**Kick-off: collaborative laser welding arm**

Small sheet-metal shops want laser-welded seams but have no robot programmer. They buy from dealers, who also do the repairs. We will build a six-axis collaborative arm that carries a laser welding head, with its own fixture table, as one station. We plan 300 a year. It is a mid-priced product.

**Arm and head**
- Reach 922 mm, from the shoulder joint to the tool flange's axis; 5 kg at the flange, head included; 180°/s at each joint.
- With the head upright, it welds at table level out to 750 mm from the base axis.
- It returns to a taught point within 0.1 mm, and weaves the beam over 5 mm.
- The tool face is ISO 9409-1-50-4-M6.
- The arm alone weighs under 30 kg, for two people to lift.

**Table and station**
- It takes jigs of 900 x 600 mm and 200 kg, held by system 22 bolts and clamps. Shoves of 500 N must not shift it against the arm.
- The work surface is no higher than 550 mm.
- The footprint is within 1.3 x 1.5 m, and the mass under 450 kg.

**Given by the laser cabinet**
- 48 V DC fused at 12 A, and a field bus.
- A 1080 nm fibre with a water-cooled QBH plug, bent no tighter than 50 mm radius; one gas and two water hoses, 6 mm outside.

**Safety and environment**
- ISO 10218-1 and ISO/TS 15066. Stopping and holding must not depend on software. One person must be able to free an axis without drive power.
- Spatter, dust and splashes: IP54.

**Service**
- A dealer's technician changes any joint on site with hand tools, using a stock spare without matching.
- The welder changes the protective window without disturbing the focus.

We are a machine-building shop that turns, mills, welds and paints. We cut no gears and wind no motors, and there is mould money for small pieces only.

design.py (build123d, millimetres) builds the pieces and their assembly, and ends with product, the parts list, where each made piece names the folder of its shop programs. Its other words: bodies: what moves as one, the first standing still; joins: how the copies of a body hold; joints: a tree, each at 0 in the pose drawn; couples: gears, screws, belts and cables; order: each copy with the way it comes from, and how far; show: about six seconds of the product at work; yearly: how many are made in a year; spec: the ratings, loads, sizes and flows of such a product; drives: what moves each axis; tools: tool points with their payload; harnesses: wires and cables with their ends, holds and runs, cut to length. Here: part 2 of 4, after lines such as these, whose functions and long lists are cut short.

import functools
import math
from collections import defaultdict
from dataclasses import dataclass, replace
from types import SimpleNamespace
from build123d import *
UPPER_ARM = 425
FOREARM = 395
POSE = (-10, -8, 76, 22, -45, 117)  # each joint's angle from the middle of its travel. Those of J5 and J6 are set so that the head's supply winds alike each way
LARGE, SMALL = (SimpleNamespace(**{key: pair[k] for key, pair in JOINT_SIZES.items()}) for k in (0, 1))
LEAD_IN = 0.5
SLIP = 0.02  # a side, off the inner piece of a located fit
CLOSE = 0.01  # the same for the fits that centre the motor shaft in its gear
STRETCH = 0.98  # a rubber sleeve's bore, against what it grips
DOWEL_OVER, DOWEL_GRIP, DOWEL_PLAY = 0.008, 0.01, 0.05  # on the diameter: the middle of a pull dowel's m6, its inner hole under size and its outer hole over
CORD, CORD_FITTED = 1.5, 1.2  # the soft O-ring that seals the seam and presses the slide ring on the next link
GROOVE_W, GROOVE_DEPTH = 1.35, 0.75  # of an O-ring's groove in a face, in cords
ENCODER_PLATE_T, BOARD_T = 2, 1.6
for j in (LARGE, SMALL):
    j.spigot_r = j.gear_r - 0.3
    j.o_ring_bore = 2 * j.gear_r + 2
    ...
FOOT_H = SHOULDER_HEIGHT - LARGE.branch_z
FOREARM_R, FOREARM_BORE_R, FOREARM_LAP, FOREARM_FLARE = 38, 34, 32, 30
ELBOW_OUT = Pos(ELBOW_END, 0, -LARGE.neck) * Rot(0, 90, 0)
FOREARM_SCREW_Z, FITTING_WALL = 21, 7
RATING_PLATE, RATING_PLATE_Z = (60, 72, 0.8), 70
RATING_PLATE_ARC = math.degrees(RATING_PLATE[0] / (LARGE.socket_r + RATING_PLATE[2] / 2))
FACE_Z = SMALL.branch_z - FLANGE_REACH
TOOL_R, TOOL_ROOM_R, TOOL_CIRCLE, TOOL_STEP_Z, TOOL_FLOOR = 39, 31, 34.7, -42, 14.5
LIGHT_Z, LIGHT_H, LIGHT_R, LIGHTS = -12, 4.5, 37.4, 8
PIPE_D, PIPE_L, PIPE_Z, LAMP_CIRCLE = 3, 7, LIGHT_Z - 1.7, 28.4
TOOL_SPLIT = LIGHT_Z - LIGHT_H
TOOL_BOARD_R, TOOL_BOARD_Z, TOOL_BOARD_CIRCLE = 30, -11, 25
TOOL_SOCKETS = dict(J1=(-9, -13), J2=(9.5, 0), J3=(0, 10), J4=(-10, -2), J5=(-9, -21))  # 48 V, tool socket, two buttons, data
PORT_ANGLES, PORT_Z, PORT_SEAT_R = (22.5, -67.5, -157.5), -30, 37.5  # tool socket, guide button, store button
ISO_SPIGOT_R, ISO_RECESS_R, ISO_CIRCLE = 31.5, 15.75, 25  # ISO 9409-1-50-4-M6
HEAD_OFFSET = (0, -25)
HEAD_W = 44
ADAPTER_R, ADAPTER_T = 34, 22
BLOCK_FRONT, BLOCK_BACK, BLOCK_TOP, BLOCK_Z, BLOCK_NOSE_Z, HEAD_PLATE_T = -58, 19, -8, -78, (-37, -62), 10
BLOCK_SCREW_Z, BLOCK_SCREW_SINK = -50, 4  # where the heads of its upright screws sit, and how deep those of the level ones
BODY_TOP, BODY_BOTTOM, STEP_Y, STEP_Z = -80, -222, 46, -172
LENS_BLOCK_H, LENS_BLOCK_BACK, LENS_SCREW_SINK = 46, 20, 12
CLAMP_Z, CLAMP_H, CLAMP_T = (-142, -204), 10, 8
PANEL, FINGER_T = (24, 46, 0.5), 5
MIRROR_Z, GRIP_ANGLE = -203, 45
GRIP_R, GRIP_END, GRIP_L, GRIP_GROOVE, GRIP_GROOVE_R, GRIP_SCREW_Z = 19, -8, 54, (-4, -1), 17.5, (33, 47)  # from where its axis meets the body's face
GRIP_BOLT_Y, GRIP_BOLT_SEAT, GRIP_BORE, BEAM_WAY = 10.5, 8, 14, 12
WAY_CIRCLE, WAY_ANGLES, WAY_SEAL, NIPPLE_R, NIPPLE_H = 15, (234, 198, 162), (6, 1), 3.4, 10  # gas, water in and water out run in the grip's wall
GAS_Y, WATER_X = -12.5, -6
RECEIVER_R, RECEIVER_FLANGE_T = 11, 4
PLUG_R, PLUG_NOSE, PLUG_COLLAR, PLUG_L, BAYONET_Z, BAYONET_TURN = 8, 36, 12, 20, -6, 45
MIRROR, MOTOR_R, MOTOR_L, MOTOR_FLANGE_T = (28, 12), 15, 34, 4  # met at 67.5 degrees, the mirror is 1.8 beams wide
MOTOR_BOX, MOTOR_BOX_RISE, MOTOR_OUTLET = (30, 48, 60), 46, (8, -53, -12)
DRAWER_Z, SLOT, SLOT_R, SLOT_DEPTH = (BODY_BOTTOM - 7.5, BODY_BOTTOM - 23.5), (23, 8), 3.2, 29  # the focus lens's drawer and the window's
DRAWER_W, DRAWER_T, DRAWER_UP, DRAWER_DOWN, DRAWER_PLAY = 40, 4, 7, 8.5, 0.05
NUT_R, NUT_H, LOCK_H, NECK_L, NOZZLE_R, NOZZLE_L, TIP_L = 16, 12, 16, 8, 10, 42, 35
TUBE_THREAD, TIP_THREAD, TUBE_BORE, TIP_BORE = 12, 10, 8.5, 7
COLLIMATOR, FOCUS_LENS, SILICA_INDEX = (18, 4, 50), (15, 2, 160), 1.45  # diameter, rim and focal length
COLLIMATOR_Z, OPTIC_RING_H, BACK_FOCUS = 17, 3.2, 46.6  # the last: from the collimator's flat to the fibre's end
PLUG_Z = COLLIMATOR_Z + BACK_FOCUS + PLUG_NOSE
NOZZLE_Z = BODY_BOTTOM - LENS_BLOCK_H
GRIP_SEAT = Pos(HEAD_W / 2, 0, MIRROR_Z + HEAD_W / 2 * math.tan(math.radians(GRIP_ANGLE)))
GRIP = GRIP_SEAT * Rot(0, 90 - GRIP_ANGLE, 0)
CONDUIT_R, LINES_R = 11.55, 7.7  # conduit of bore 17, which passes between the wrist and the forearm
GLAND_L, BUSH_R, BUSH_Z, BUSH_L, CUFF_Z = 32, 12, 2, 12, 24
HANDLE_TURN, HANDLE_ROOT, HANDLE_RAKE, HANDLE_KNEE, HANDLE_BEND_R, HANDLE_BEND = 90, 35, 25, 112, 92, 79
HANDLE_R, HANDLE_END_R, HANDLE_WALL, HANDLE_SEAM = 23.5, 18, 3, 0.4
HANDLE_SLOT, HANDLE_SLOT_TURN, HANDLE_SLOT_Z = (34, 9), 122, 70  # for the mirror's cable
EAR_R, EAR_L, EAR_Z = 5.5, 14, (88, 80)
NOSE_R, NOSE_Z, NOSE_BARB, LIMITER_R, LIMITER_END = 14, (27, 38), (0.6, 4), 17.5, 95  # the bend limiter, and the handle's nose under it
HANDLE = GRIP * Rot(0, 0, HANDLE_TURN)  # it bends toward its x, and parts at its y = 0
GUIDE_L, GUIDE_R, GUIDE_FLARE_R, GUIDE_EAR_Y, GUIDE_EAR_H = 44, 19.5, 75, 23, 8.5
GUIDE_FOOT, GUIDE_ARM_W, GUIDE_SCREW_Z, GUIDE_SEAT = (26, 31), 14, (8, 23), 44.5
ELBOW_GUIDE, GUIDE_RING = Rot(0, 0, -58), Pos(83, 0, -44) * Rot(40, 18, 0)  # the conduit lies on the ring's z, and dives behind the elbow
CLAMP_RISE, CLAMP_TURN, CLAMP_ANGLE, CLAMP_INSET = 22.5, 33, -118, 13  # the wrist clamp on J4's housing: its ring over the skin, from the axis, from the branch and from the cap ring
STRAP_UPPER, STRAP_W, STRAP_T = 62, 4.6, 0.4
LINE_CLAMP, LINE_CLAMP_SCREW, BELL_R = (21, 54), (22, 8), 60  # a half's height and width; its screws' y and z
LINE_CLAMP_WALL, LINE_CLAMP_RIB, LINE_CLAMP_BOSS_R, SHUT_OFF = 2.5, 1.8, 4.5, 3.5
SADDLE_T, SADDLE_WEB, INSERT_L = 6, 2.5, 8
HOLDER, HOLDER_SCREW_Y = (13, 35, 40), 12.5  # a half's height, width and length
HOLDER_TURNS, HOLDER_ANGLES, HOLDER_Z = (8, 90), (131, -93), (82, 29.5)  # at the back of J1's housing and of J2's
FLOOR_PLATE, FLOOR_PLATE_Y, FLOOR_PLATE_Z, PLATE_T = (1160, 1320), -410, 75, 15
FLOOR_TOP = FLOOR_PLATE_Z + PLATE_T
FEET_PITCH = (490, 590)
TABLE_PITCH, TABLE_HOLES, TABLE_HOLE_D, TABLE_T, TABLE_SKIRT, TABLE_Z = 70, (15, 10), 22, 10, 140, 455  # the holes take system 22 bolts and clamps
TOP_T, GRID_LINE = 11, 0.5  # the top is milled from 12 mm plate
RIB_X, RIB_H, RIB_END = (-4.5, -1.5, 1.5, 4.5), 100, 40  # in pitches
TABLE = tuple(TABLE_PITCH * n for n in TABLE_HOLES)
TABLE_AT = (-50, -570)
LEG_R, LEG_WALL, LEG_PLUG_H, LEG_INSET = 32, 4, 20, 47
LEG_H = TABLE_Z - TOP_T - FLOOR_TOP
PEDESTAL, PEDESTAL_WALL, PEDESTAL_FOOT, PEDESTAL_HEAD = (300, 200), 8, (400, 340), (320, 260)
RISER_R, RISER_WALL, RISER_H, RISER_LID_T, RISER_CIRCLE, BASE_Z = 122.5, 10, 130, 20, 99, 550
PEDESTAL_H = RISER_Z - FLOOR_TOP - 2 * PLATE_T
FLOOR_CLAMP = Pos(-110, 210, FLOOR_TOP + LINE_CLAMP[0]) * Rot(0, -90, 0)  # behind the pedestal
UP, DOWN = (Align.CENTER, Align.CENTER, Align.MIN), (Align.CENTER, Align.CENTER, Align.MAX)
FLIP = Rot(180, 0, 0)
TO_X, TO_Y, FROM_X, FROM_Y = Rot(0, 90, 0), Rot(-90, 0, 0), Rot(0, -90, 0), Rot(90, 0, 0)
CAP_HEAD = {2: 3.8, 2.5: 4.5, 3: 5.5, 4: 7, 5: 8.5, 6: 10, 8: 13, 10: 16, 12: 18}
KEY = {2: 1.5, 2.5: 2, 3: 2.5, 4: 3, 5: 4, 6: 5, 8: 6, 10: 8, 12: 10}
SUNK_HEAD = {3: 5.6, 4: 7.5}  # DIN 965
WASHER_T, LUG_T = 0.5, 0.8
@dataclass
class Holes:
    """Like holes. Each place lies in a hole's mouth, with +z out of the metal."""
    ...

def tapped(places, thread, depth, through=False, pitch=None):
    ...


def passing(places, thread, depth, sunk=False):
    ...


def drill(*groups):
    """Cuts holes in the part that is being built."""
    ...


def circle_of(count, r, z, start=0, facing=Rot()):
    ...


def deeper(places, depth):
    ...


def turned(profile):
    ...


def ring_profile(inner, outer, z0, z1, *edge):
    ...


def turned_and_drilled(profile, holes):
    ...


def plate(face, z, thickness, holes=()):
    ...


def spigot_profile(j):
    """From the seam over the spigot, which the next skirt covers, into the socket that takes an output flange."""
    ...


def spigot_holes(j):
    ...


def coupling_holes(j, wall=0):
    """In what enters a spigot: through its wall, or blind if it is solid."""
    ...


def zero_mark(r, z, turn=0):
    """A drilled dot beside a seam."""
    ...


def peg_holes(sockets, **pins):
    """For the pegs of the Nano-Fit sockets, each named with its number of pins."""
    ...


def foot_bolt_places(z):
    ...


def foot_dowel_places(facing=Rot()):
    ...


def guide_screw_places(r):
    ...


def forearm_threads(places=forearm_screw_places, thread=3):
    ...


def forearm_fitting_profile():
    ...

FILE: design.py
def forearm_fitting_holes():
    return [*coupling_holes(SMALL, FITTING_WALL), forearm_threads()]


def make_forearm_fitting():
    return turned_and_drilled(forearm_fitting_profile(), forearm_fitting_holes())


def make_rating_plate():
    """Rolled to the upper tube, whose axis lies along y under it."""
    _, height, thickness = RATING_PLATE
    with BuildPart() as sign:
        with BuildSketch(Plane.YZ):
            Rectangle(height, thickness, align=Align.MIN)
        revolve(axis=Axis((0, 0, -LARGE.socket_r), (0, 1, 0)), revolution_arc=RATING_PLATE_ARC)
        fillet(sign.edges().sort_by(SortBy.LENGTH)[:4], 2)
    return sign.part


def make_socket(thread, length, pins):
    """A round panel socket: its thread points to -z, its hexagon and coupling collar stand outside."""
    with BuildPart() as socket:
        Cylinder(thread / 2, length, align=DOWN)
        with BuildSketch():
            RegularPolygon(thread / 2 + 0.6, 6, major_radius=False)
        extrude(amount=thread / 6)
        Cylinder(thread / 2, thread - 8, align=UP)
        with Locations((0, 0, thread - 8)):
            Cylinder(thread / 2 - 1, 2, align=DOWN, mode=Mode.SUBTRACT)
            with PolarLocations(thread / 4, pins):
                Cylinder(thread / 24, 6, align=DOWN, mode=Mode.SUBTRACT)
    return socket.part


# ---------------------------------------------------------------- Tool end
def tool_neck_profile():
    inner = TOOL_BOARD_CIRCLE - 3.5
    return [(TOOL_ROOM_R, TOOL_SPLIT, 0.3), (LIGHT_R, TOOL_SPLIT, 0.3), (LIGHT_R, LIGHT_Z), (SMALL.r, LIGHT_Z, 0.3), (SMALL.r, 0, 0.3), *spigot_profile(SMALL),
            (SMALL.socket_r - 2, -3), (inner, -3), (inner, TOOL_BOARD_Z), (TOOL_ROOM_R, TOOL_BOARD_Z)]


def tool_screw_places(z):
    return circle_of(8, TOOL_CIRCLE, z, facing=FLIP)


def tool_board_places(z):
    return circle_of(4, TOOL_BOARD_CIRCLE, z, facing=FLIP)


def window_places():
    return circle_of(LIGHTS, LIGHT_R, PIPE_Z, 180 / LIGHTS, TO_X)


def tool_neck_holes():
    return [tapped(tool_screw_places(TOOL_SPLIT), 3, 8), tapped(tool_board_places(TOOL_BOARD_Z), 2.5, 4.5), *spigot_holes(SMALL),
            Holes(window_places(), PIPE_D + 0.1, PIPE_L, through=True), zero_mark(SMALL.r, -4, 90)]


def make_tool_neck():
    return turned_and_drilled(tool_neck_profile(), tool_neck_holes())


def make_light_pipe():
    """It leads from a side-emitting lamp at the board's edge to the ring"""
    return turned([(0, -PIPE_L), (PIPE_D / 2, -PIPE_L, 0.1), (PIPE_D / 2, 0, 0.1), (0, 0)])


def light_ring_profile():
    """Frosted, so that it spreads each lamp's light."""
    inner, outer = LIGHT_R + 0.1, TOOL_R + 0.5
    return [(inner, 0), (outer, 0), (outer, LIGHT_H, 0.3), (inner, LIGHT_H, 0.3)]


def make_light_ring():
    return turned(light_ring_profile())


def tool_flange_profile():
    room, floor = TOOL_ROOM_R - 1.5, FACE_Z + TOOL_FLOOR
    return [(0, FACE_Z + 6), (ISO_RECESS_R, FACE_Z + 6), (ISO_RECESS_R, FACE_Z, LEAD_IN), (ISO_SPIGOT_R, FACE_Z, LEAD_IN), (ISO_SPIGOT_R, TOOL_STEP_Z), (TOOL_R, TOOL_STEP_Z, 0.6),
            (TOOL_R, TOOL_SPLIT, 0.3), (TOOL_ROOM_R - SLIP, TOOL_SPLIT), (TOOL_ROOM_R - SLIP, TOOL_SPLIT + 1.2, 0.3), (room, TOOL_SPLIT + 1.2), (room, floor), (0, floor)]


def port_places():
    return [Rot(0, 0, angle) * Pos(PORT_SEAT_R, 0, PORT_Z) * TO_X for angle in PORT_ANGLES]


def iso_screw_places(z):
    return circle_of(4, ISO_CIRCLE, z, facing=FLIP)


def iso_dowel_place(z):
    return circle_of(1, ISO_CIRCLE, z, 135, FLIP)


def tool_flange_holes():
    return [replace(tapped(iso_screw_places(FACE_Z), 6, 9.5), depth=TOOL_FLOOR - 3), Holes(iso_dowel_place(FACE_Z), 6, 8, reamed=True),
            Holes(tool_screw_places(TOOL_STEP_Z), 6, 6.5, flat=True), passing(tool_screw_places(TOOL_STEP_Z), 3, TOOL_SPLIT - TOOL_STEP_Z),
            Holes(deeper(port_places(), PORT_SEAT_R - TOOL_R), 16, TOOL_R - PORT_SEAT_R, flat=True), tapped(port_places(), 12, 9.5, through=True, pitch=1)]


def make_tool_flange():
    return turned_and_drilled(tool_flange_profile(), tool_flange_holes())


def tool_board_face():
    with BuildSketch() as face:
        Circle(TOOL_BOARD_R)
        Circle(SMALL.board_hole / 2, mode=Mode.SUBTRACT)
        with PolarLocations(TOOL_BOARD_CIRCLE, 4):
            Circle(1.35, mode=Mode.SUBTRACT)
    return face.sketch


def make_tool_board():
    return plate(tool_board_face(), 0, BOARD_T, [peg_holes(TOOL_SOCKETS, J1=2)])


def make_button():
    return turned([(0, -11), (6, -11), (6, 0), (7, 0), (7, 1.8, 0.6), (4.7, 1.8), (4.7, 1), (4.4, 1), (4.4, 2.1, 0.3), (0, 2.1)])


# ---------------------------------------------------------------- Head bracket
def block_top_places(z):
    return [Pos(x, 10, z) * FLIP for x in (-12, 12)]


def block_side_places(x):
    return [Pos(x, y, -54) * TO_X for y in (-48, -24)]


def body_screw_places(x):
    return [Pos(x, 0, z) * FROM_X for z in (-92, -176)]


def block_top_dowels():
    """A dowel and a diamond pin in each joint of the bracket keep the tool point through a knock or a refit"""
    return [Pos(x, 0, -ADAPTER_T) for x in (-12, 12)]


def block_side_dowels(x):
    return [Pos(x, y, z) * FROM_X for y, z in ((-4, -68), (-34, -36))]


def body_dowels(x):
    return [Pos(x, y, z) * FROM_X for y, z in ((13, -90), (-13, -180))]


def finger_screw_place(x, z=0):
    return Pos(x, -14.5, z) * TO_X


def clamp_screw_place(x):
    return Pos(x, -(HEAD_W + CLAMP_T) / 2, 0) * FROM_X


def adapter_profile():
    """A disc with a pilot for ISO 9409-1-50-4-M6."""
    pilot = ISO_RECESS_R - SLIP
    return [(0, -ADAPTER_T), (ADAPTER_R, -ADAPTER_T, 1), (ADAPTER_R, 0, 2.5), (pilot, 0), (pilot, 4, LEAD_IN), (0, 4)]


def adapter_holes():
    block = [tapped(block_top_places(-ADAPTER_T), 6, 14), Holes([place * FLIP for place in block_top_dowels()], 6, 9, reamed=True)]
    return [passing(iso_screw_places(-ADAPTER_T), 6, ADAPTER_T), Holes([place * FLIP for place in iso_dowel_place(0)], 6, 10, reamed=True), *(holes.on(Pos(*HEAD_OFFSET)) for holes in block)]


def make_adapter():
    return turned_and_drilled(adapter_profile(), adapter_holes())


def side_plate(face, x, thickness):
    """A piece of one outline, which is drawn with the head's y across and its z up."""
    with BuildPart() as piece:
        with BuildSketch(Plane.YZ.offset(x)):
            add(face)
        extrude(amount=thickness)
    return piece.part


def head_block_face():
    """Its nose rises in front of the adapter."""
    heel = -ADAPTER_R - HEAD_OFFSET[1] - 5
    with BuildSketch() as face:
        Polygon((BLOCK_BACK, BLOCK_Z), (BLOCK_BACK, -ADAPTER_T), (heel, -ADAPTER_T), (heel - 12, BLOCK_TOP), (BLOCK_FRONT + 14, BLOCK_TOP), *((BLOCK_FRONT, z) for z in BLOCK_NOSE_Z),
                (BLOCK_FRONT + 12, BLOCK_Z), align=None)
        fillet([v for v in face.vertices() if v.X < 0], 8.2)
    return face.sketch


def head_block_holes():
    """The last is the room for the head of one of the adapter's screws."""
    upright, level = block_top_places(BLOCK_Z), block_side_places(HEAD_W / 2)
    return [Holes(upright, 11, BLOCK_SCREW_Z - BLOCK_Z, flat=True), passing(upright, 6, -ADAPTER_T - BLOCK_Z), Holes(level, 11, BLOCK_SCREW_SINK, flat=True), passing(level, 6, HEAD_W),
            Holes(block_top_dowels() + block_side_dowels(-HEAD_W / 2), 6, 9, reamed=True), Holes([Pos(-HEAD_OFFSET[0], -HEAD_OFFSET[1] - ISO_CIRCLE, -ADAPTER_T)], 11, 7, flat=True)]


def make_head_block():
    with BuildPart() as block:
        add(side_plate(head_block_face(), -HEAD_W / 2, HEAD_W))
        chamfer(block.faces().sort_by(Axis.X)[-1].edges(), 1)
        drill(*head_block_holes())
    return block.part


def head_plate_face():
    back, front, top = HEAD_W / 2, BLOCK_FRONT + 20, -ADAPTER_T - 8
    with BuildSketch() as face:
        Polygon((back, BODY_BOTTOM), (back, top), (BLOCK_FRONT + 6, top), *((BLOCK_FRONT + 2, z) for z in BLOCK_NOSE_Z), (front, BODY_TOP - 4), (front, BODY_BOTTOM), align=None)
        fillet(face.vertices(), 3)
    return face.sketch


def head_plate_holes():
    x = -HEAD_W / 2 - HEAD_PLATE_T
    return [tapped(block_side_places(-HEAD_W / 2), 6, HEAD_PLATE_T, through=True), passing(body_screw_places(x), 5, HEAD_PLATE_T),
            passing([Pos(0, 0, z) * clamp_screw_place(x) for z in CLAMP_Z], 4, HEAD_PLATE_T), Holes(block_side_dowels(x) + body_dowels(x), 6, HEAD_PLATE_T, reamed=True, through=True)]


def make_head_plate():
    with BuildPart() as piece:
        add(side_plate(head_plate_face(), -HEAD_W / 2 - HEAD_PLATE_T, HEAD_PLATE_T))
        drill(*head_plate_holes())
    return piece.part


def head_clamp_face():
    half, out = HEAD_W / 2, HEAD_W / 2 + CLAMP_T
    with BuildSketch() as face:
        Polygon((-half, -out), (half + FINGER_T, -out), (half + FINGER_T, -half + 12), (half, -half + 12), (half, -half), (-half, -half), align=None)
        fillet([v for v in face.vertices() if v.X > 0], 2.2)
    return face.sketch


def head_clamp_holes():
    return [tapped([clamp_screw_place(-HEAD_W / 2)], 4, 12), passing([finger_screw_place(HEAD_W / 2 + FINGER_T)], 3, FINGER_T)]


def make_head_clamp():
    return plate(head_clamp_face(), -CLAMP_H / 2, CLAMP_H, head_clamp_holes())


# ---------------------------------------------------------------- Laser head: fibre plug, collimator, swinging mirror, focus lens, window, nozzle
def head_body_face():
    """The side view. The step at the back holds the mirror's motor."""
    half = HEAD_W / 2
    with BuildSketch() as face:
        Polygon((-half, BODY_BOTTOM), (STEP_Y, BODY_BOTTOM), (STEP_Y, STEP_Z), (half, STEP_Z), (half, BODY_TOP), (-half, BODY_TOP), align=None)
        fillet(face.vertices().sort_by_distance((half, STEP_Z, 0))[0], 6.2)
    return face.sketch


def lens_block_places(z):
    return [Pos(x, y, z) * FLIP for x in (-17, 17) for y in (-17, 7)]


def motor_places(z):
    """In the motor's flange: a dowel, then three screws."""
    return [Pos(x, y, z) for x in (17, -17) for y in (-12, 12)]


def way_places(z):
    return [Rot(0, 0, angle) * Pos(WAY_CIRCLE, 0, z) for angle in WAY_ANGLES]


def way_mouths():
    """Where the grip's three ways meet the body's face."""
    return [GRIP_SEAT * Pos(0, place.position.Y, -place.position.X / math.cos(math.radians(GRIP_ANGLE))) * TO_X for place in way_places(0)]


def grip_bolt_places(x):
    return [GRIP_SEAT * Pos(x, y, 0) * TO_X for y in (-GRIP_BOLT_Y, GRIP_BOLT_Y)]


def grip_dowels():
    return [GRIP_SEAT * Pos(0, y, z) * TO_X for y, z in ((13, 10), (-10, -7))]


MOTOR = Pos(0, STEP_Y, MIRROR_Z) * TO_Y  # its y points down, as a drawer's does
DRAWERS = [Pos(0, LENS_BLOCK_BACK, z) * TO_Y for z in DRAWER_Z]
GAS_PLUG = Pos(0, -HEAD_W / 2, NOZZLE_Z + 10.3) * FROM_Y
WATER_PLUG = Pos(WATER_X, HEAD_W / 2, way_mouths()[1].position.Z) * TO_Y


def head_body_holes():
    """Mirror chamber, beam path, gas channel, water loop, and a blind bore behind the plate that saves weight"""
    half, (gas, *water), (pin, *screws) = HEAD_W / 2, way_mouths(), [MOTOR * place for place in motor_places(0)]
    return [Holes([MOTOR], 2 * MOTOR_R, STEP_Y + MIRROR[1] / 2 + 1, flat=True, reamed=True), tapped(screws, 3, 7), Holes([pin], 3, 7, reamed=True),
            Holes([Pos(0, 0, BODY_BOTTOM) * FLIP], BEAM_WAY, 10), tapped(lens_block_places(BODY_BOTTOM), 3, 7),
            Holes([gas, *water], WAY_SEAL[0] + 2 * WAY_SEAL[1], GROOVE_DEPTH * WAY_SEAL[1], flat=True), Holes([gas], 4.2, half), Holes(water, 4.2, half - WATER_X + 1.5),
            Holes([Pos(0, GAS_Y, BODY_BOTTOM) * FLIP], 6, gas.position.Z - BODY_BOTTOM + 2.5), tapped(grip_bolt_places(0), 4, 9.5), Holes(grip_dowels(), 3, 6, reamed=True),
            tapped(body_screw_places(-half), 5, 11.5), Holes(body_dowels(-half), 6, 9, reamed=True), Holes([Pos(-half, 0, BODY_TOP - 40) * FROM_X], 34, HEAD_W - 5, flat=True),
            tapped([finger_screw_place(half, z) for z in CLAMP_Z], 3, 6), Holes(deeper([GRIP], -BEAM_WAY / 2), BEAM_WAY, 26, flat=True), Holes([WATER_PLUG], 4.2, half + 5, 5, 6.5, 0.8)]


def panel_face():
    with BuildSketch(Plane.XZ.offset(HEAD_W / 2)) as face:
        with Locations((0, sum(CLAMP_Z) / 2)):
            RectangleRounded(*PANEL[:2], 6.2)
    return face.sketch


def make_head_body():
    with BuildPart() as body:
        add(side_plate(head_body_face(), -HEAD_W / 2, HEAD_W))
        chamfer(body.faces().sort_by(Axis.X)[-1].edges(), 1.5)
        extrude(panel_face(), -PANEL[2], mode=Mode.SUBTRACT)
        drill(*head_body_holes())
    return body.part


def rounded_face(x, y, centre_y=0):
    with BuildSketch() as face:
        with Locations((0, centre_y)):
            RectangleRounded(x, y, 2)
    return face.sketch


def make_mirror_motor():
    """A galvanometer with its driver's box on its flange. The barrel lies in the head's body, and a dowel clocks the mirror. The driver's offset then centres the beam in the tip."""
    (width, height, length), (pin, *screws) = MOTOR_BOX, motor_places(MOTOR_FLANGE_T)
    with BuildPart() as motor:
        with Locations((0, -MOTOR_BOX_RISE)):
            Box(width, height, length + MOTOR_FLANGE_T, align=UP)
        fillet(motor.edges().filter_by(Axis.X).group_by(Axis.Z)[-1], 12)
        chamfer(motor.faces().filter_by(Axis.X).edges(), 1.5)
        extrude(rounded_face(HEAD_W - 3, 48, -7), MOTOR_FLANGE_T)
        add(turned([(1.55, -MOTOR_L), (MOTOR_R - SLIP, -MOTOR_L, LEAD_IN), (MOTOR_R - SLIP, 0), (0, 0), (0, 15 - MOTOR_L), (1.55, 15 - MOTOR_L)]))
        with Locations((0, MOTOR_OUTLET[1])):  # the cable's outlet
            Box(2 * MOTOR_OUTLET[0], 12, 6 - MOTOR_OUTLET[2], align=DOWN)
        with Locations(Pos(width / 2, -MOTOR_BOX_RISE, MOTOR_FLANGE_T + length / 2) * TO_X):  # the heads of the box's cover screws
            with GridLocations(length - 22, height - 20, 2, 2):
                Cylinder(2.8, 1.5, align=UP)
                Cylinder(1.1, 1.5, align=UP, mode=Mode.SUBTRACT)
        drill(Holes([pin], 3.05, MOTOR_FLANGE_T, through=True), passing(screws, 3, MOTOR_FLANGE_T))
    return motor.part


def make_mirror():
    with BuildPart() as mirror:
        with Locations((0, 0, MIRROR[1] / 2 - 1 - STEP_Y)):
            Cylinder(1.5, STEP_Y - MIRROR[1] / 2 + 15 - MOTOR_L, align=UP)
        with Locations(Pos(0, 0, -STEP_Y) * Rot(0, 0, -(90 + GRIP_ANGLE) / 2)):
            Box(MIRROR[0], 1.5, MIRROR[1], align=(Align.CENTER, Align.MAX, Align.CENTER))  # its face lies on the axis
    return mirror.part


def slot_face(margin=0):
    with BuildSketch() as face:
        RectangleRounded(SLOT[0] + 2 * margin, SLOT[1] + 2 * margin, SLOT_R + margin)
    return face.sketch


def drawer_screw_places(z):
    return [Pos(x, 1, z) for x in (-16.5, 16.5)]


def lens_block_holes():
    return [Holes([Pos(0, 0, BODY_BOTTOM)], 11, LENS_BLOCK_H, through=True), Holes([Pos(0, GAS_Y, BODY_BOTTOM)], 4, LENS_BLOCK_H - 8),
            tapped([Pos(0, 0, NOZZLE_Z) * FLIP], 16, 6.5, pitch=1), Holes(lens_block_places(NOZZLE_Z), 6, LENS_SCREW_SINK, flat=True),
            passing(lens_block_places(NOZZLE_Z + LENS_SCREW_SINK), 3, LENS_BLOCK_H - LENS_SCREW_SINK),
            *(tapped(drawer_screw_places(0), 3, 7).on(drawer) for drawer in DRAWERS), Holes([GAS_PLUG], 2.5, 17, 3, 5.5, 0.5)]


def lens_block_face():
    return rounded_face(HEAD_W, HEAD_W / 2 + LENS_BLOCK_BACK, (LENS_BLOCK_BACK - HEAD_W / 2) / 2)


def make_lens_block():
    """Two drawer slots, each with a rebate for an O-ring at its mouth"""
    with BuildPart() as block:
        add(plate(lens_block_face(), NOZZLE_Z, LENS_BLOCK_H, lens_block_holes()))
        with Locations(*DRAWERS):
            add(plate(slot_face(), -SLOT_DEPTH, SLOT_DEPTH), mode=Mode.SUBTRACT)
            add(plate(slot_face(CORD + 0.4), -CORD_FITTED, CORD_FITTED), mode=Mode.SUBTRACT)
    return block.part


def drawer_flange_face():
    """It reaches further down than up: turned over, it meets its neighbour and its screws miss their holes."""
    return rounded_face(DRAWER_W, DRAWER_UP + DRAWER_DOWN, (DRAWER_DOWN - DRAWER_UP) / 2)


def drawer_holes():
    """The optic's seat and the beam's way, the two screws and the knob."""
    top = [Pos(0, -SLOT[1] / 2, -LENS_BLOCK_BACK) * FROM_Y]
    return [Holes(top, FOCUS_LENS[0] + 0.05, (SLOT[1] + FOCUS_LENS[1]) / 2, flat=True), Holes(top, 12, SLOT[1], through=True),
            passing(drawer_screw_places(DRAWER_T), 3, DRAWER_T), tapped([Pos(0, 0, DRAWER_T)], 3, 7)]


def make_drawer():
    with BuildPart() as drawer:
        extrude(drawer_flange_face(), DRAWER_T)
        extrude(slot_face(-DRAWER_PLAY), 0.2 - SLOT_DEPTH)
        chamfer(drawer.faces().sort_by(Axis.Z)[0].edges(), LEAD_IN)
        drill(*drawer_holes())
    return drawer.part


def make_drawer_seal():
    """An O-ring, laid round the drawer's tongue."""
    path = slot_face(CORD / 2).wire()
    with BuildPart() as ring:
        with BuildSketch(Plane(path @ 0, z_dir=path % 0)):
            Circle(CORD / 2)
        sweep(path=path)
    return ring.part


def make_drawer_knob():
    return turned([(0, -6), (1.5, -6, 0.3), (1.5, 0), (3, 0), (3, 9), (6, 9, 0.3), (6, 12, 0.3), (0, 12)])


def make_lens(d, rim, focal_length):
    radius, clear = focal_length * (SILICA_INDEX - 1), d / 2 - 2
    crown = rim + radius - math.sqrt(radius**2 - clear**2)
    with BuildPart() as lens:
        with BuildSketch(Plane.XZ):
            with BuildLine():
                Polyline((0, crown), (0, 0), (d / 2, 0), (d / 2, rim), (clear, rim))
                RadiusArc((clear, rim), (0, crown), -radius)
            make_face()
        revolve(axis=Axis.Z)
    return lens.part


def make_window():
    return turned(ring_profile(0, FOCUS_LENS[0] / 2, 0, FOCUS_LENS[1]))


def make_optic_ring(d):
    """It seals an optic and presses it on its seat. At its free size, 0.2 higher and 0.25 wider than its room."""
    return turned(ring_profile(d / 2 - 1.4, d / 2 + 0.15, 0, OPTIC_RING_H, 0.3))

def grip_profile():
    """As turned, before its foot is milled aslant. One bore centres the collimator and the receiver's nose."""
    bore, seat = COLLIMATOR[0] / 2 + SLIP, COLLIMATOR_Z - COLLIMATOR[1]
    return [(GRIP_BORE / 2, GRIP_END), (GRIP_R, GRIP_END, 0.5), (GRIP_R, GRIP_L, 0.3), (bore, GRIP_L, LEAD_IN), (bore, seat), (GRIP_BORE / 2, seat)]


def receiver_screw_places(z):
    return [Rot(0, 0, angle) * Pos(WAY_CIRCLE, 0, z) for angle in (-80, 80)]


def handle_screw_places(r):
    """In the handle's frame."""
    return [Pos(0, -r, z) * FROM_Y for z in GRIP_SCREW_Z]


def grip_holes():
    """The three ways, each tapped for its hose nipple; the receiver's screws; the bolts and dowels in its foot; the handle's screws."""
    foot = [Holes(grip_bolt_places(GRIP_BOLT_SEAT + 22), 7.5, 22, flat=True), passing([place * FLIP for place in grip_bolt_places(0)], 4, GRIP_BOLT_SEAT),
            Holes([place * FLIP for place in grip_dowels()], 3, 6, reamed=True)]
    return [Holes(way_places(GRIP_L), 4.2, GRIP_L - 6, 5, 5.5, 0.8), tapped(receiver_screw_places(GRIP_L), 3, 7), *(holes.on(GRIP.inverse()) for holes in foot),
            tapped(handle_screw_places(GRIP_R), 4, GRIP_R - COLLIMATOR[0] / 2 + 0.5, through=True).on(Rot(0, 0, HANDLE_TURN))]


def make_grip():
    with BuildPart() as grip:
        add(turned(grip_profile()))
        add(turned(ring_profile(GRIP_GROOVE_R, GRIP_R, *GRIP_GROOVE)), mode=Mode.SUBTRACT)
        split(bisect_by=Plane(Rot(0, GRIP_ANGLE, 0)))
        drill(*grip_holes())
    return grip.part


def plug_nose(play):
    return [(BEAM_WAY / 2, -PLUG_NOSE), (PLUG_R + play, 6 - PLUG_NOSE)]


def plug_lock():
    return tapped(circle_of(1, RECEIVER_R + 0.5, BAYONET_Z, 100, TO_X), 3, RECEIVER_R + 1 - PLUG_R, through=True)


def make_fibre_receiver():
    """A QBH receiver, with z = 0 on its mouth. Its nose presses the collimator's ring, its cone centres the plug and its contacts close the plug's interlock loop.
    A set screw keeps the bayonet from turning back."""
    seat, r, end = GRIP_L - PLUG_Z, COLLIMATOR[0] / 2, COLLIMATOR_Z + OPTIC_RING_H - 0.2 - PLUG_Z
    with BuildPart() as receiver:
        add(turned(ring_profile(r, GRIP_R - 0.5, seat, seat + RECEIVER_FLANGE_T)))
        split(bisect_by=Plane.YZ.offset(-2))  # the hoses pass beside its flange
        add(turned([(BEAM_WAY / 2, end), (r, end, 0.3), (r, seat), (RECEIVER_R, seat), (RECEIVER_R, -12), (RECEIVER_R + 0.5, -11.5), (RECEIVER_R + 0.5, 0, 0.5),
                    (PLUG_R + 0.05, 0, LEAD_IN), *plug_nose(0.05)[::-1]]))
        with Locations(Pos(0, 0, BAYONET_Z - 1.6) * Rot(0, 0, BAYONET_TURN)):
            Box(2 * PLUG_R + 4, 3.4, 10, align=UP, mode=Mode.SUBTRACT)
        for start in (-12, 168):
            with BuildSketch(Plane.XZ.rotated((0, 0, start))):
                with Locations((PLUG_R, BAYONET_Z - 0.05)):
                    Rectangle(3.8, 3.1)
            revolve(axis=Axis.Z, revolution_arc=BAYONET_TURN + 12, mode=Mode.SUBTRACT)
        drill(passing(receiver_screw_places(seat + RECEIVER_FLANGE_T), 3, RECEIVER_FLANGE_T), plug_lock())
    return receiver.part


def make_fibre_plug():
    """The fibre ends in the face of its nose. The water passes its collar by the two nipples at its side."""
    with BuildPart() as plug:
        add(turned([(0, -PLUG_NOSE), *plug_nose(0), (PLUG_R, 0), (RECEIVER_R, 0, 0.5), (RECEIVER_R, PLUG_COLLAR, 1), (7, PLUG_COLLAR), (4, PLUG_L), (0, PLUG_L)]))
        with Locations(Pos(0, 0, BAYONET_Z) * TO_X):
            Cylinder(1.5, 2 * PLUG_R + 3)
        with Locations(way_places(PLUG_COLLAR / 2)[-1]):
            Box(WAY_CIRCLE - PLUG_R, 5, PLUG_COLLAR - 4, align=(Align.MAX, Align.CENTER, Align.CENTER))
            Cylinder(NIPPLE_R, PLUG_COLLAR)
            Cylinder(1.5, PLUG_COLLAR, mode=Mode.SUBTRACT)
    return plug.part


def stud_profile(thread, length):
    """A fine thread with its relief, standing on a shoulder at z = 0."""
    return [(thread / 2 - 0.7, 0), (thread / 2 - 0.7, 1.6), (thread / 2, 1.6), (thread / 2, length, 0.6)]


def nozzle_nut_profile():
    return [(TUBE_THREAD / 2, -NUT_H), (NUT_R, -NUT_H, 0.3), (NUT_R, -NUT_H / 2), (NUT_R - 3, 0), *stud_profile(16, 5.5), (TUBE_THREAD / 2, 5.5)]


def make_nozzle_nut():
    return turned(nozzle_nut_profile())


def nozzle_lock_profile():
    """A lock nut with a knurled rim, which keeps the tube's setting."""
    return [(TUBE_THREAD / 2, -LOCK_H), (8.5, -LOCK_H), (NUT_R, -3), (NUT_R, 0, 0.3), (TUBE_THREAD / 2, 0)]


def make_nozzle_lock():
    return turned(nozzle_lock_profile())


def nozzle_tube_profile():
    r, bore, floor, top = TIP_THREAD / 2, TUBE_BORE / 2, TIP_THREAD + 2 - NOZZLE_L, NECK_L + LOCK_H + NUT_H + 1.5
    return [(r, -NOZZLE_L), (NOZZLE_R, -NOZZLE_L, 1), (NOZZLE_R, -4), (7, 0), *stud_profile(TUBE_THREAD, top), (bore, top),
            (bore, floor + 3.15), (r - 0.5, floor + 3), (r - 0.5, floor), (r, floor)]


def make_nozzle_tube():
    return turned(nozzle_tube_profile())


def nozzle_tip_profile():
    return [(TIP_BORE / 2, -TIP_L), (4.5, -TIP_L, 0.5), (6, -12), (6, 0, 0.3), *stud_profile(TIP_THREAD, TIP_THREAD), (TIP_BORE / 2, TIP_THREAD)]


def make_nozzle_tip():
    return turned(nozzle_tip_profile())


def make_hose_nipple():
    """Its barb and the sleeve that clamps the hose on it are drawn in one"""
    return turned([(1.5, -4), (2.5, -4, 0.3), (2.5, 0), (NIPPLE_R, 0), (NIPPLE_R, NIPPLE_H, 0.3), (1.5, NIPPLE_H)])


# ---------------------------------------------------------------- Handle, guides and clamps of the head's supply
def gland_bore():
    """A seat between two lips for the bush that grips the lines, then the conduit's socket, with a rib that lies in its last groove"""
    lip, top, rib, lean = LINES_R + 2, BUSH_Z + BUSH_L, CUFF_Z - 4, 0.2
    return [(lip, 0), (lip, BUSH_Z - lean), (BUSH_R, BUSH_Z), (BUSH_R, top), (lip, top + lean), (lip, top + 2), (CONDUIT_R, top + 2 + 2 * lean), (CONDUIT_R, rib - 1.5 - lean),
            (CONDUIT_R - 1.2, rib - 1.5), (CONDUIT_R - 1.2, rib), (CONDUIT_R, rib + lean), (CONDUIT_R, GLAND_L - 3), (CONDUIT_R + 1, GLAND_L)]


def make_line_bush():
    """At its free size; the halves round it squeeze it on the lines."""
    return turned(ring_profile(LINES_R, BUSH_R + 0.4, BUSH_Z, BUSH_Z + BUSH_L, LEAD_IN))


def handle_section(share):
    """The frame so far along the handle's bend."""
    return Pos(HANDLE_BEND_R, 0, HANDLE_KNEE) * Rot(0, share * HANDLE_BEND, 0) * Pos(-HANDLE_BEND_R, 0, 0)


def handle_bend(wall=0):
    with BuildPart() as bend:
        for k in range(7):
            with BuildSketch(Plane(handle_section(k / 6))):
                Circle(HANDLE_R + (HANDLE_END_R - HANDLE_R) * (1 - math.cos(k * math.pi / 6)) / 2 - wall)
        loft()
    return bend.part


def ear_places(y):
    root = [Pos(side * (HANDLE_R + 3.5), y, z) for side, z in zip((1, -1), EAR_Z)]
    return [place * FROM_Y for place in root + [handle_section(1) * Pos(side * (HANDLE_END_R + 3), y, CUFF_Z - 4) for side in (1, -1)]]


def handle_nose(r=NOSE_R):
    (root, end), (barb, lead_in) = NOSE_Z, NOSE_BARB
    return [(r, root), (r, end - lead_in - barb), (r + barb, end - lead_in), (r, end)]


def make_bend_limiter():
    """A tapered rubber boot, stretched over the handle's nose. It spreads the conduit's bend along its length, so that the fibre can't kink at the mouth."""
    bore = CONDUIT_R + 0.3
    return turned([*handle_nose(STRETCH * NOSE_R), (bore, NOSE_Z[1] + 0.5), (bore + 0.4, LIMITER_END), (bore + 1.6, LIMITER_END), (LIMITER_R - 0.2, NOSE_Z[1] + 4), (LIMITER_R, NOSE_Z[0])])


def make_handle(side):
    """One of two shells. The front one, at side -1, is screwed to the grip, and the back one is bolted to it. They cover the fibre plug and the hoses,
    and grip lines and conduit at their far end, so that no pull or twist reaches the plug."""
    room, flare = HANDLE_R - HANDLE_WALL, GRIP_L + 16
    with BuildPart() as shell:
        add(turned([(0, 0), (GRIP_R + HANDLE_WALL, 0), (GRIP_R + HANDLE_WALL, GRIP_L), (HANDLE_R, flare), (HANDLE_R, HANDLE_KNEE), (0, HANDLE_KNEE)]))
        split(bisect_by=Plane(Pos(0, 0, HANDLE_ROOT) * Rot(HANDLE_RAKE, 0, 0)))
        add(handle_bend())
        with Locations(handle_section(1)):
            add(turned([(0, 0), (HANDLE_END_R, 0), (HANDLE_END_R, NOSE_Z[0]), *handle_nose(), (0, NOSE_Z[1])]))
        with Locations(*ear_places(0)):
            Cylinder(EAR_R, EAR_L)
        add(turned([(0, 0), (GRIP_R, 0), (GRIP_R, GRIP_L), (room, flare), (room, HANDLE_KNEE), (0, HANDLE_KNEE)]), mode=Mode.SUBTRACT)
        add(handle_bend(HANDLE_WALL), mode=Mode.SUBTRACT)
        with Locations(handle_section(1)):
            add(turned([(0, 0), *gland_bore()[:-2], (CONDUIT_R, NOSE_Z[1]), (0, NOSE_Z[1])]), mode=Mode.SUBTRACT)
        with BuildSketch(Plane(Rot(0, 0, HANDLE_SLOT_TURN - HANDLE_TURN) * Pos(0, 0, HANDLE_SLOT_Z) * TO_X)):
            SlotOverall(*HANDLE_SLOT)
        extrude(amount=HANDLE_R + 0.5, mode=Mode.SUBTRACT)
        seats = handle_screw_places(GRIP_R + HANDLE_WALL)
        drill(Holes(seats, 8.5, 0.5, flat=True), passing(seats, 4, HANDLE_WALL + 1), passing(ear_places(-EAR_L / 2), 4, EAR_L))
        split(bisect_by=Plane((0, side * HANDLE_SEAM / 2, 0), z_dir=(0, side, 0)))
    return shell.part


def guide_ear_places(x):
    return [Pos(x, side * GUIDE_EAR_Y, 0) * TO_X for side in (-1, 1)]


def flared_bore(throat, length, flare):
    """A bell mouth at each end, which sets the tightest bend of what leaves it."""
    mouth, half = throat + flare - math.sqrt(flare**2 - length**2 / 4), length / 2
    with BuildPart() as bore:
        with BuildSketch(Plane.YZ):
            with BuildLine():
                ThreePointArc((mouth, -half), (throat, 0), (mouth, half))
                Polyline((mouth, half), (mouth, half + 1), (0, half + 1), (0, -half - 1), (mouth, -half - 1), (mouth, -half))
            make_face()
        revolve(axis=Axis.Z)
    return bore.part


def guide_half(side, *foot):
    """Half a ring: the base at side -1, the cap at 1. Its rib lies in a groove of the conduit, and so keeps the loop's length."""
    with BuildPart() as half:
        Cylinder(GUIDE_R, GUIDE_L)
        for part in foot:
            add(part)
        with BuildSketch(Plane.YZ):
            SlotCenterToCenter(2 * GUIDE_EAR_Y, 2 * EAR_R)
        extrude(amount=GUIDE_EAR_H, both=True)
        add(flared_bore(CONDUIT_R, GUIDE_L, GUIDE_FLARE_R), mode=Mode.SUBTRACT)
        add(turned(ring_profile(CONDUIT_R - 1.2, CONDUIT_R + 1, -0.75, 0.75)))
        drill(passing(guide_ear_places(GUIDE_EAR_H), 4, GUIDE_EAR_H + 1) if side > 0 else Holes(guide_ear_places(0), 5, GUIDE_EAR_H, through=True))
        split(bisect_by=Plane(Rot(0, side * 90, 0)))
    return half.part


def make_forearm_guide():
    """Its foot is screwed through the forearm tube into the elbow, and its arm carries the ring over the bend."""
    (width, length), under, z, top = GUIDE_FOOT, GUIDE_RING.position.X - GUIDE_R, GUIDE_RING.position.Z, GUIDE_SEAT + 4
    with BuildPart() as foot:
        Box(FOREARM_R + 2, width, length, align=(Align.MIN, Align.CENTER, Align.MIN))
        with BuildSketch(Plane.XZ):
            Polygon((FOREARM_R, 0), (FOREARM_R + 1, 0), (FOREARM_R + 6, z / 2), (under - 2, z - 5), (under + 7, z - 7), (under + 12, z + 14), (under + 3, z + 20),
                    (top, 2), (top, length), (FOREARM_R, length), align=None)
        extrude(amount=GUIDE_ARM_W / 2, both=True)
        Cylinder(FOREARM_R, length, align=UP, mode=Mode.SUBTRACT)
        drill(Holes(guide_screw_places(top + 1), 8, 5, flat=True), passing(guide_screw_places(GUIDE_SEAT), 4, 8))
    return guide_half(-1, GUIDE_RING.inverse() * foot.part)


def make_wrist_clamp():
    """It is bonded to J4's housing, and leaves the cap free"""
    housing = Pos(-CLAMP_RISE - SMALL.r, 0, 0) * Rot(-CLAMP_TURN, 0, 0)
    with BuildPart() as foot:
        with BuildSketch(Plane.YZ):
            RectangleRounded(GUIDE_FOOT[0] - 2, GUIDE_L - 2, 4)
        extrude(amount=-CLAMP_RISE - 8)
        with Locations(housing * Rot(0, 0, 180)):
            Cylinder(SMALL.r, 2 * GUIDE_L, mode=Mode.SUBTRACT)
        split(bisect_by=Plane(housing * Pos(0, 0, CLAMP_INSET - 1)), keep=Keep.BOTTOM)
    return guide_half(-1, foot.part)


def holder_places(x):
    return [Pos(x, side * HOLDER_SCREW_Y, 0) * TO_X for side in (-1, 1)]


def make_sleeve_holder(turn):
    """It is bonded to a large housing, and turned so far from that housing's axis"""
    height, width, length = HOLDER
    with BuildPart() as holder:
        with BuildSketch(Plane.YZ):
            RectangleRounded(width, length, 4)
        extrude(amount=-height - 5)
        with Locations(Pos(-height - LARGE.r, 0, 0) * Rot(-turn, 0, 0) * Rot(0, 0, 180)):
            Cylinder(LARGE.r, 2 * length, mode=Mode.SUBTRACT)
        add(flared_bore(LINES_R, length, BELL_R), mode=Mode.SUBTRACT)
        drill(Holes(holder_places(0), 5, INSERT_L + 3, flat=True))
    return holder.part


def make_holder_cap():
    height, width, length = HOLDER
    with BuildPart() as cap:
        with BuildSketch(Plane.YZ):
            RectangleRounded(width, length, 4)
        extrude(amount=height)
        add(flared_bore(LINES_R, length, BELL_R), mode=Mode.SUBTRACT)
        drill(passing(holder_places(height), 4, height))
    return cap.part


def line_clamp_places(x):
    return [Pos(x, side * LINE_CLAMP_SCREW[0], LINE_CLAMP_SCREW[1]) * TO_X for side in (-1, 1)]


def line_clamp_block():
    with BuildPart() as block:
        with BuildSketch(Plane.YZ):
            RectangleRounded(LINE_CLAMP[1], 2 * GLAND_L, 5)
        extrude(amount=LINE_CLAMP[0], taper=1)
        for end in (Rot(), FLIP):  # the mould's halves shut on each other in these faces
            split(bisect_by=Plane(end * Pos(0, 0, GLAND_L) * Rot(0, SHUT_OFF, 0)), keep=Keep.BOTTOM)
    return block.part


def line_clamp_bore():
    throat = gland_bore()[0]
    mouth = (throat[0] + BELL_R - math.sqrt(BELL_R**2 - GLAND_L**2), -GLAND_L)
    with BuildPart() as bore:
        with BuildSketch(Plane.YZ):
            with BuildLine():
                Polyline(*gland_bore(), (0, GLAND_L), (0, -GLAND_L), mouth)
                TangentArc(throat, mouth, tangent=(0, -1))
            make_face()
        revolve(axis=Axis.Z)
    return bore.part


def make_line_clamp():
    """One of two like halves, cored out from its back. The conduit ends in it, and the sleeve leaves it by a bell mouth"""
    (height, width), (y, z), wall = LINE_CLAMP, LINE_CLAMP_SCREW, LINE_CLAMP_WALL
    neck, step = gland_bore()[0][0] + wall, BUSH_Z + BUSH_L
    mouth = (neck + BELL_R - wall - math.sqrt((BELL_R - wall)**2 - GLAND_L**2), -GLAND_L)
    with BuildPart() as pockets:
        with BuildSketch(Plane.YZ.offset(height)) as back:
            Rectangle(width - 2 * wall, 2 * (GLAND_L - wall - 0.6))
            with Locations((0, z)):
                Rectangle(width, LINE_CLAMP_RIB, mode=Mode.SUBTRACT)
            with Locations((-y, z), (y, z)):
                Circle(LINE_CLAMP_BOSS_R, mode=Mode.SUBTRACT)
            fillet(back.vertices(), 1.2)
        extrude(amount=wall - height, taper=0.6)
        add(turned([(0, -2), (neck - 1, -2), (BUSH_R + wall, BUSH_Z - 1), (BUSH_R + wall, step - 1), (CONDUIT_R + wall, step + 1), (CONDUIT_R + wall, GLAND_L), (0, GLAND_L)]), mode=Mode.SUBTRACT)
        with BuildSketch(Plane.YZ):
            with BuildLine():
                Polyline((neck, 0), (0, 0), (0, -GLAND_L), mouth)
                TangentArc((neck, 0), mouth, tangent=(0, -1))
            make_face()
        revolve(axis=Axis.Z, mode=Mode.SUBTRACT)
    with BuildPart() as half:
        add(line_clamp_block())
        add([line_clamp_bore(), pockets.part], mode=Mode.SUBTRACT)
        with Locations(*line_clamp_places(0)):
            Cone(2.2, 2.4, height, align=UP, mode=Mode.SUBTRACT)
    return half.part


def strap_face(grown=0):
    """What the strap is drawn round: the upper tube, and the saddle's web on it."""
    r, nose = LARGE.socket_r + grown, 5
    angle = math.degrees(math.acos(nose / (nose + SADDLE_WEB)))
    tube, web = ([Vector(x, 0) + Vector(radius, 0).rotate(Axis.Z, side * angle) for side in (1, -1)] for x, radius in ((0, r), (nose + SADDLE_WEB, r - nose)))
    with BuildSketch() as face:
        with BuildLine():
            ThreePointArc(tube[0], (-r, 0), tube[1])
            ThreePointArc(web[0], (r + SADDLE_WEB, 0), web[1])
            for ends in zip(tube, web):
                Line(*ends)
        make_face()
    return face.sketch


def make_strap():
    return plate(strap_face(STRAP_T) - strap_face(), -STRAP_W / 2, STRAP_W)


def make_clamp_saddle():
    """The strap runs through it and ties it to the upper tube"""
    top = LARGE.socket_r + SADDLE_T
    with BuildPart() as saddle:
        Box(top, LINE_CLAMP[1], 2 * GLAND_L, align=(Align.MIN, Align.CENTER, Align.CENTER))
        fillet(saddle.edges().filter_by(Axis.X), 5)
        Cylinder(LARGE.socket_r, 2 * GLAND_L, mode=Mode.SUBTRACT)
        extrude(strap_face(1.5) - strap_face(), STRAP_W / 2 + 0.5, both=True, mode=Mode.SUBTRACT)
        drill(Holes(line_clamp_places(top), 5, 20, through=True))
    return saddle.part


# ---------------------------------------------------------------- Station
def leg_places(z):
    return [Pos(*TABLE_AT, z) * place for place in GridLocations(TABLE[0] - 2 * LEG_INSET, TABLE[1] - 2 * LEG_INSET, 2, 2).local_locations]


def pedestal_bolt_places(z):
    return [Pos(0, 0, z) * place for place in GridLocations(PEDESTAL_FOOT[0] - 50, PEDESTAL_FOOT[1] - 50, 2, 2).local_locations]


def feet_places(z):
    return [Pos(0, FLOOR_PLATE_Y, z) * place for place in GridLocations(*FEET_PITCH, 3, 3).local_locations if place.position.length > 1]


def tie_bolt_places(z):
    return circle_of(4, RISER_CIRCLE, z, 45)


def pierced_face(size, places=(), d=0, centre=(0, 0), corner=0):
    with BuildSketch() as face:
        with Locations(centre):
            RectangleRounded(*size, corner) if corner else Rectangle(*size)
        if places:
            with Locations(*places):
                Circle(d / 2, mode=Mode.SUBTRACT)
    return face.sketch


def floor_plate_face():
    return pierced_face(FLOOR_PLATE, leg_places(0), 15, (0, FLOOR_PLATE_Y), 5)


def floor_plate_holes():
    return [tapped(feet_places(PLATE_T), 20, PLATE_T, through=True), tapped(pedestal_bolt_places(PLATE_T), 12, PLATE_T, through=True),
            tapped(line_clamp_places(-LINE_CLAMP[0]), 4, 10).on(Pos(0, 0, -FLOOR_PLATE_Z) * FLOOR_CLAMP)]


def make_floor_plate():
    return plate(floor_plate_face(), 0, PLATE_T, floor_plate_holes())


def make_levelling_foot():
    return turned([(0, 0), (38, 0, 2), (38, 18, 3), (10, 21), (10, FLOOR_TOP - 0.5, 1), (0, FLOOR_TOP - 0.5)])


def table_holes():
    """A grid, without the four over the legs. They are reamed, and the top is milled flat, after welding."""
    grid = sorted(GridLocations(TABLE_PITCH, TABLE_PITCH, *TABLE_HOLES).local_locations, key=lambda place: place.position.length)[:-4]
    return Holes([Pos(0, 0, TOP_T) * place for place in sorted(grid, key=lambda place: tuple(place.position))], TABLE_HOLE_D, TOP_T, reamed=True, through=True)


def grid_lines():
    return GridLocations(TABLE_PITCH, 0, TABLE_HOLES[0], 1).local_locations


def make_table_top():
    with BuildPart() as top:
        extrude(pierced_face(TABLE, deeper(table_holes().places, TOP_T), TABLE_HOLE_D), TOP_T)
        with BuildSketch(Plane.XZ):
            with Locations(*(place * Pos(0, TOP_T) for place in grid_lines())):
                RegularPolygon(GRID_LINE, 4)
        extrude(amount=TABLE[1], both=True, mode=Mode.SUBTRACT)
    return top.part


def table_rib_face():
    """Its ends are cut back to clear the skirts' holes"""
    half = TABLE[1] / 2 - TABLE_T
    with BuildSketch() as face:
        Polygon((half, 0), (-half, 0), (-half, -RIB_END), (RIB_H - half, -RIB_H), (half - RIB_H, -RIB_H), (half, -RIB_END), align=None)
    return face.sketch


def make_table_rib():
    return plate(table_rib_face(), 0, TABLE_T)


def skirt_face(side):
    """Three staggered rows of holes; side 0 is the long skirt, 1 the short one between two long ones. y = 0 at the middle row."""
    count, height = TABLE_HOLES[side], TABLE_SKIRT - TOP_T
    places = GridLocations(TABLE_PITCH, TABLE_PITCH, count, 2).local_locations + GridLocations(TABLE_PITCH, 0, count - 1, 1).local_locations
    return pierced_face((TABLE[side] - 2 * TABLE_T * side, height), places, TABLE_HOLE_D, (0, -TOP_T / 2))


def make_skirt(side):
    return plate(skirt_face(side), 0, TABLE_T)


def make_leg():
    return turned(ring_profile(LEG_R - LEG_WALL, LEG_R, 5, LEG_H))


def leg_plug_profile():
    return [(6, 0), (LEG_R, 0, 1), (LEG_R, 5), (LEG_R - LEG_WALL - 0.3, 5), (LEG_R - LEG_WALL - 0.3, LEG_PLUG_H, 1), (6, LEG_PLUG_H)]


def make_leg_plug():
    return turned(leg_plug_profile())


def make_pedestal():
    with BuildPart() as column:
        with BuildSketch():
            RectangleRounded(*PEDESTAL, 2 * PEDESTAL_WALL)
            RectangleRounded(PEDESTAL[0] - 2 * PEDESTAL_WALL, PEDESTAL[1] - 2 * PEDESTAL_WALL, PEDESTAL_WALL, mode=Mode.SUBTRACT)
        extrude(amount=PEDESTAL_H)
    return column.part


def pedestal_foot_face():
    return pierced_face(PEDESTAL_FOOT, [*pedestal_bolt_places(0), Pos()], 14, corner=5)  # the middle hole vents the column


def make_pedestal_foot():
    return plate(pedestal_foot_face(), 0, PLATE_T)


def riser_dowel_places(z, facing=Rot()):
    """A dowel and a diamond pin at each end of the riser carry the foot's place down to the pedestal"""
    return circle_of(2, RISER_R - RISER_WALL / 2, z, facing=facing)


def pedestal_head_holes():
    return [tapped(tie_bolt_places(PLATE_T), 10, PLATE_T, through=True), Holes(riser_dowel_places(PLATE_T), 5, 7, flat=True, reamed=True)]


def make_pedestal_head():
    return plate(pierced_face(PEDESTAL_HEAD, corner=10), 0, PLATE_T, pedestal_head_holes())


def riser_profile():
    return ring_profile(RISER_R - RISER_WALL, RISER_R, 0, RISER_H)


def riser_holes():
    return [Holes(riser_dowel_places(RISER_H) + riser_dowel_places(0, FLIP), 5, 7, flat=True, reamed=True)]


def make_riser():
    return turned_and_drilled(riser_profile(), riser_holes())


def riser_lid_profile():
    """Its pilot only leads it on to the pins, and clears the tube's raw bore."""
    pilot, rim = RISER_R - RISER_WALL - 1.5, RISER_R + 2.5
    return [(0, -RISER_LID_T), (pilot, -RISER_LID_T, 1), (pilot, 8 - RISER_LID_T), (rim, 8 - RISER_LID_T, 1), (rim, 0, 2), (0, 0)]


def riser_lid_holes():
    return [passing(foot_bolt_places(-RISER_LID_T), 8, RISER_LID_T), Holes(foot_dowel_places(), 8, 11, reamed=True),
            Holes(tie_bolt_places(0), 17, 7, flat=True), passing(tie_bolt_places(0), 10, RISER_LID_T), Holes(riser_dowel_places(8 - RISER_LID_T, FLIP), 5, 7, flat=True, reamed=True)]


def make_riser_lid():
    return turned_and_drilled(riser_lid_profile(), riser_lid_holes())


# ---------------------------------------------------------------- Standard parts
@functools.cache
def make_screw(standard, d, length):
    """ISO 4762 cap, ISO 7380 button, DIN 965 countersunk or ISO 4026 set screw."""
    r, sunk_r = d / 2, SUNK_HEAD.get(d, 0) / 2
    head = {"ISO4762": [(r, 0), (CAP_HEAD[d] / 2, 0), (CAP_HEAD[d] / 2, d, 0.1 * d)], "ISO7380": [(r, 0), (0.95 * d, 0), (0.95 * d, 0.1 * d), (0.75 * d, 0.38 * d), (0.42 * d, 0.55 * d)],
            "DIN965": [(r, r - sunk_r), (sunk_r, 0)], "ISO4026": [(r, 0)]}[standard]
    top = head[-1][1]
    key = {"ISO4762": KEY[d], "ISO4026": r}.get(standard, KEY[d] - 0.5)
    with BuildPart() as screw:
        add(turned([(0, -length), (r, -length, 0.1 * d), *head, (0, top)]))
        with BuildSketch(Plane.XY.offset(top)):
            RegularPolygon(key / 2, 6, major_radius=False)
        extrude(amount=-0.45 * d, mode=Mode.SUBTRACT)
    return screw.part


def make_dowel(d, length):
    return turned([(0, 0), (d / 2, 0, 0.5), (d / 2, length, 0.5), (0, length)])


def make_diamond_pin(d, length):
    """Its shank is round, and is bonded in. Its head bears on two lands along y, and is relieved along x."""
    shank, head, half = d / 2 - SLIP, d / 2 - CLOSE / 2, length / 2
    with BuildPart() as pin:
        add(turned([(0, 0), (shank, 0, 0.1 * d), (shank, half), (head, half), (head, length, 0.1 * d), (0, length)]))
        with BuildSketch(Plane.XY.offset(half - 0.5)):
            Circle(d)
            Polygon((0.35 * d, 0), (0, 0.7 * d), (-0.35 * d, 0), (0, -0.7 * d), align=None, mode=Mode.SUBTRACT)
        extrude(amount=length, mode=Mode.SUBTRACT)
    return pin.part


def make_pull_dowel(d, length):
    """DIN 7979 D: a screw in its threaded end draws it."""
    r = (d + DOWEL_OVER) / 2
    return turned_and_drilled([(0, 0), (r, 0, 0.5), (r, length, 0.2), (0, length)], [Holes([Pos(0, 0, length)], 2.5, 6)])


def make_sealing_washer():
    return turned(ring_profile(1.6, 3.5, 0, WASHER_T))


def make_nut(d, flats, height):
    r, corner = flats / 2, 0.06 * flats
    with BuildPart() as nut:
        add(turned([(d / 2, 0), (r, 0), (1.2 * r, corner), (1.2 * r, height - corner), (r, height), (d / 2, height)]))
        with BuildSketch():
            RegularPolygon(r, 6, major_radius=False)
        extrude(amount=height, mode=Mode.INTERSECT)
    return nut.part


def make_insert():
    return turned(ring_profile(2, 2.5, -INSERT_L, 0))


LINKS = ("base", "shoulder", "upper arm", "forearm", "wrist 1", "wrist 2", "tool")
FOOT = Pos(0, 0, BASE_Z)
HOUSING, OUTPUT = {}, {}
OUTPUT[1] = FOOT * Pos(0, 0, FOOT_H)
HOUSING[1] = OUTPUT[1] * Rot(0, 0, POSE[0])
OUTPUT[2] = HOUSING[1] * LARGE.branch
HOUSING[2] = OUTPUT[2] * Rot(0, 0, 180 + POSE[1])
HOUSING[3] = HOUSING[2] * Pos(UPPER_ARM, 0, 0) * Rot(0, 0, 180)
OUTPUT[3] = HOUSING[3] * Rot(0, 0, 180 + POSE[2])
HOUSING[4] = OUTPUT[3] * Pos(FOREARM, 0, SMALL.branch_z - LARGE.neck) * Rot(0, 180, 0)
OUTPUT[4] = HOUSING[4] * Rot(0, 0, 180 - POSE[3])
HOUSING[5] = OUTPUT[4] * SMALL.branch.inverse()
OUTPUT[5] = HOUSING[5] * Rot(0, 0, POSE[4] - 45)
HOUSING[6] = OUTPUT[5] * SMALL.branch.inverse()
OUTPUT[6] = HOUSING[6] * Rot(0, 0, POSE[5] - 225)
UPPER_TUBE, FORE_TUBE, FITTING = HOUSING[2] * LARGE.branch, OUTPUT[3] * ELBOW_OUT, HOUSING[4] * SMALL.branch
TOOL = OUTPUT[6]
FACE = TOOL * Pos(0, 0, FACE_Z)
HEAD = FACE * Pos(*HEAD_OFFSET)
TOOL_BOARD = TOOL * Pos(0, 0, TOOL_BOARD_Z) * FLIP
UPPER_STRAP = UPPER_TUBE * Pos(0, 0, STRAP_UPPER) * Rot(0, 0, -65)
WRIST_CLAMP = HOUSING[4] * Rot(0, 0, CLAMP_ANGLE) * Pos(SMALL.r + CLAMP_RISE, 0, SMALL.length - CLAMP_INSET) * Rot(CLAMP_TURN, 0, 0)
FOREARM_GUIDE = FORE_TUBE * ELBOW_GUIDE
HOLDERS = [HOUSING[n] * Rot(0, 0, angle) * Pos(LARGE.r + HOLDER[0], 0, z) * Rot(turn, 0, 0) for n, turn, angle, z in zip((1, 2), HOLDER_TURNS, HOLDER_ANGLES, HOLDER_Z)]
ARM_CLAMP, HANDLE_END = UPPER_STRAP * Pos(LARGE.socket_r + SADDLE_T + LINE_CLAMP[0], 0, 0), HEAD * HANDLE * handle_section(1)

# ---------------------------------------------------------------- Copies: where each sits, what it moves with, and when it goes in
PLACES, BODIES, PIECES, JOINS, ORDER, HINGES, COUPLES, DRIVES = defaultdict(list), defaultdict(list, base=[]), {}, [], [], [], [], []
SCREWS = {}


def point(frame, *at):
    return [round(v, 4) for v in (frame * Pos(*at)).position]


def way(frame, *along):
    return [round(v, 6) for v in ((frame * Pos(*along)).position - frame.position).normalized()]


def fit(piece, body, *places):
    """Places copies of a piece on a body, and gives their names."""
    names = [f"{piece}-{len(PLACES[piece]) + k + 1}" for k in range(len(places))]
    PLACES[piece] += places
    BODIES[body] += names
    return names


def put(names, frame, side=1, travel=60, **more):
    """A step of the order: the copies come along the frame's z axis, from that side."""
    return {"put": names, "from": way(frame, 0, 0, side), "travel": travel, **more}


def group(name, *steps):
    return {"group": name, "steps": list(steps)}
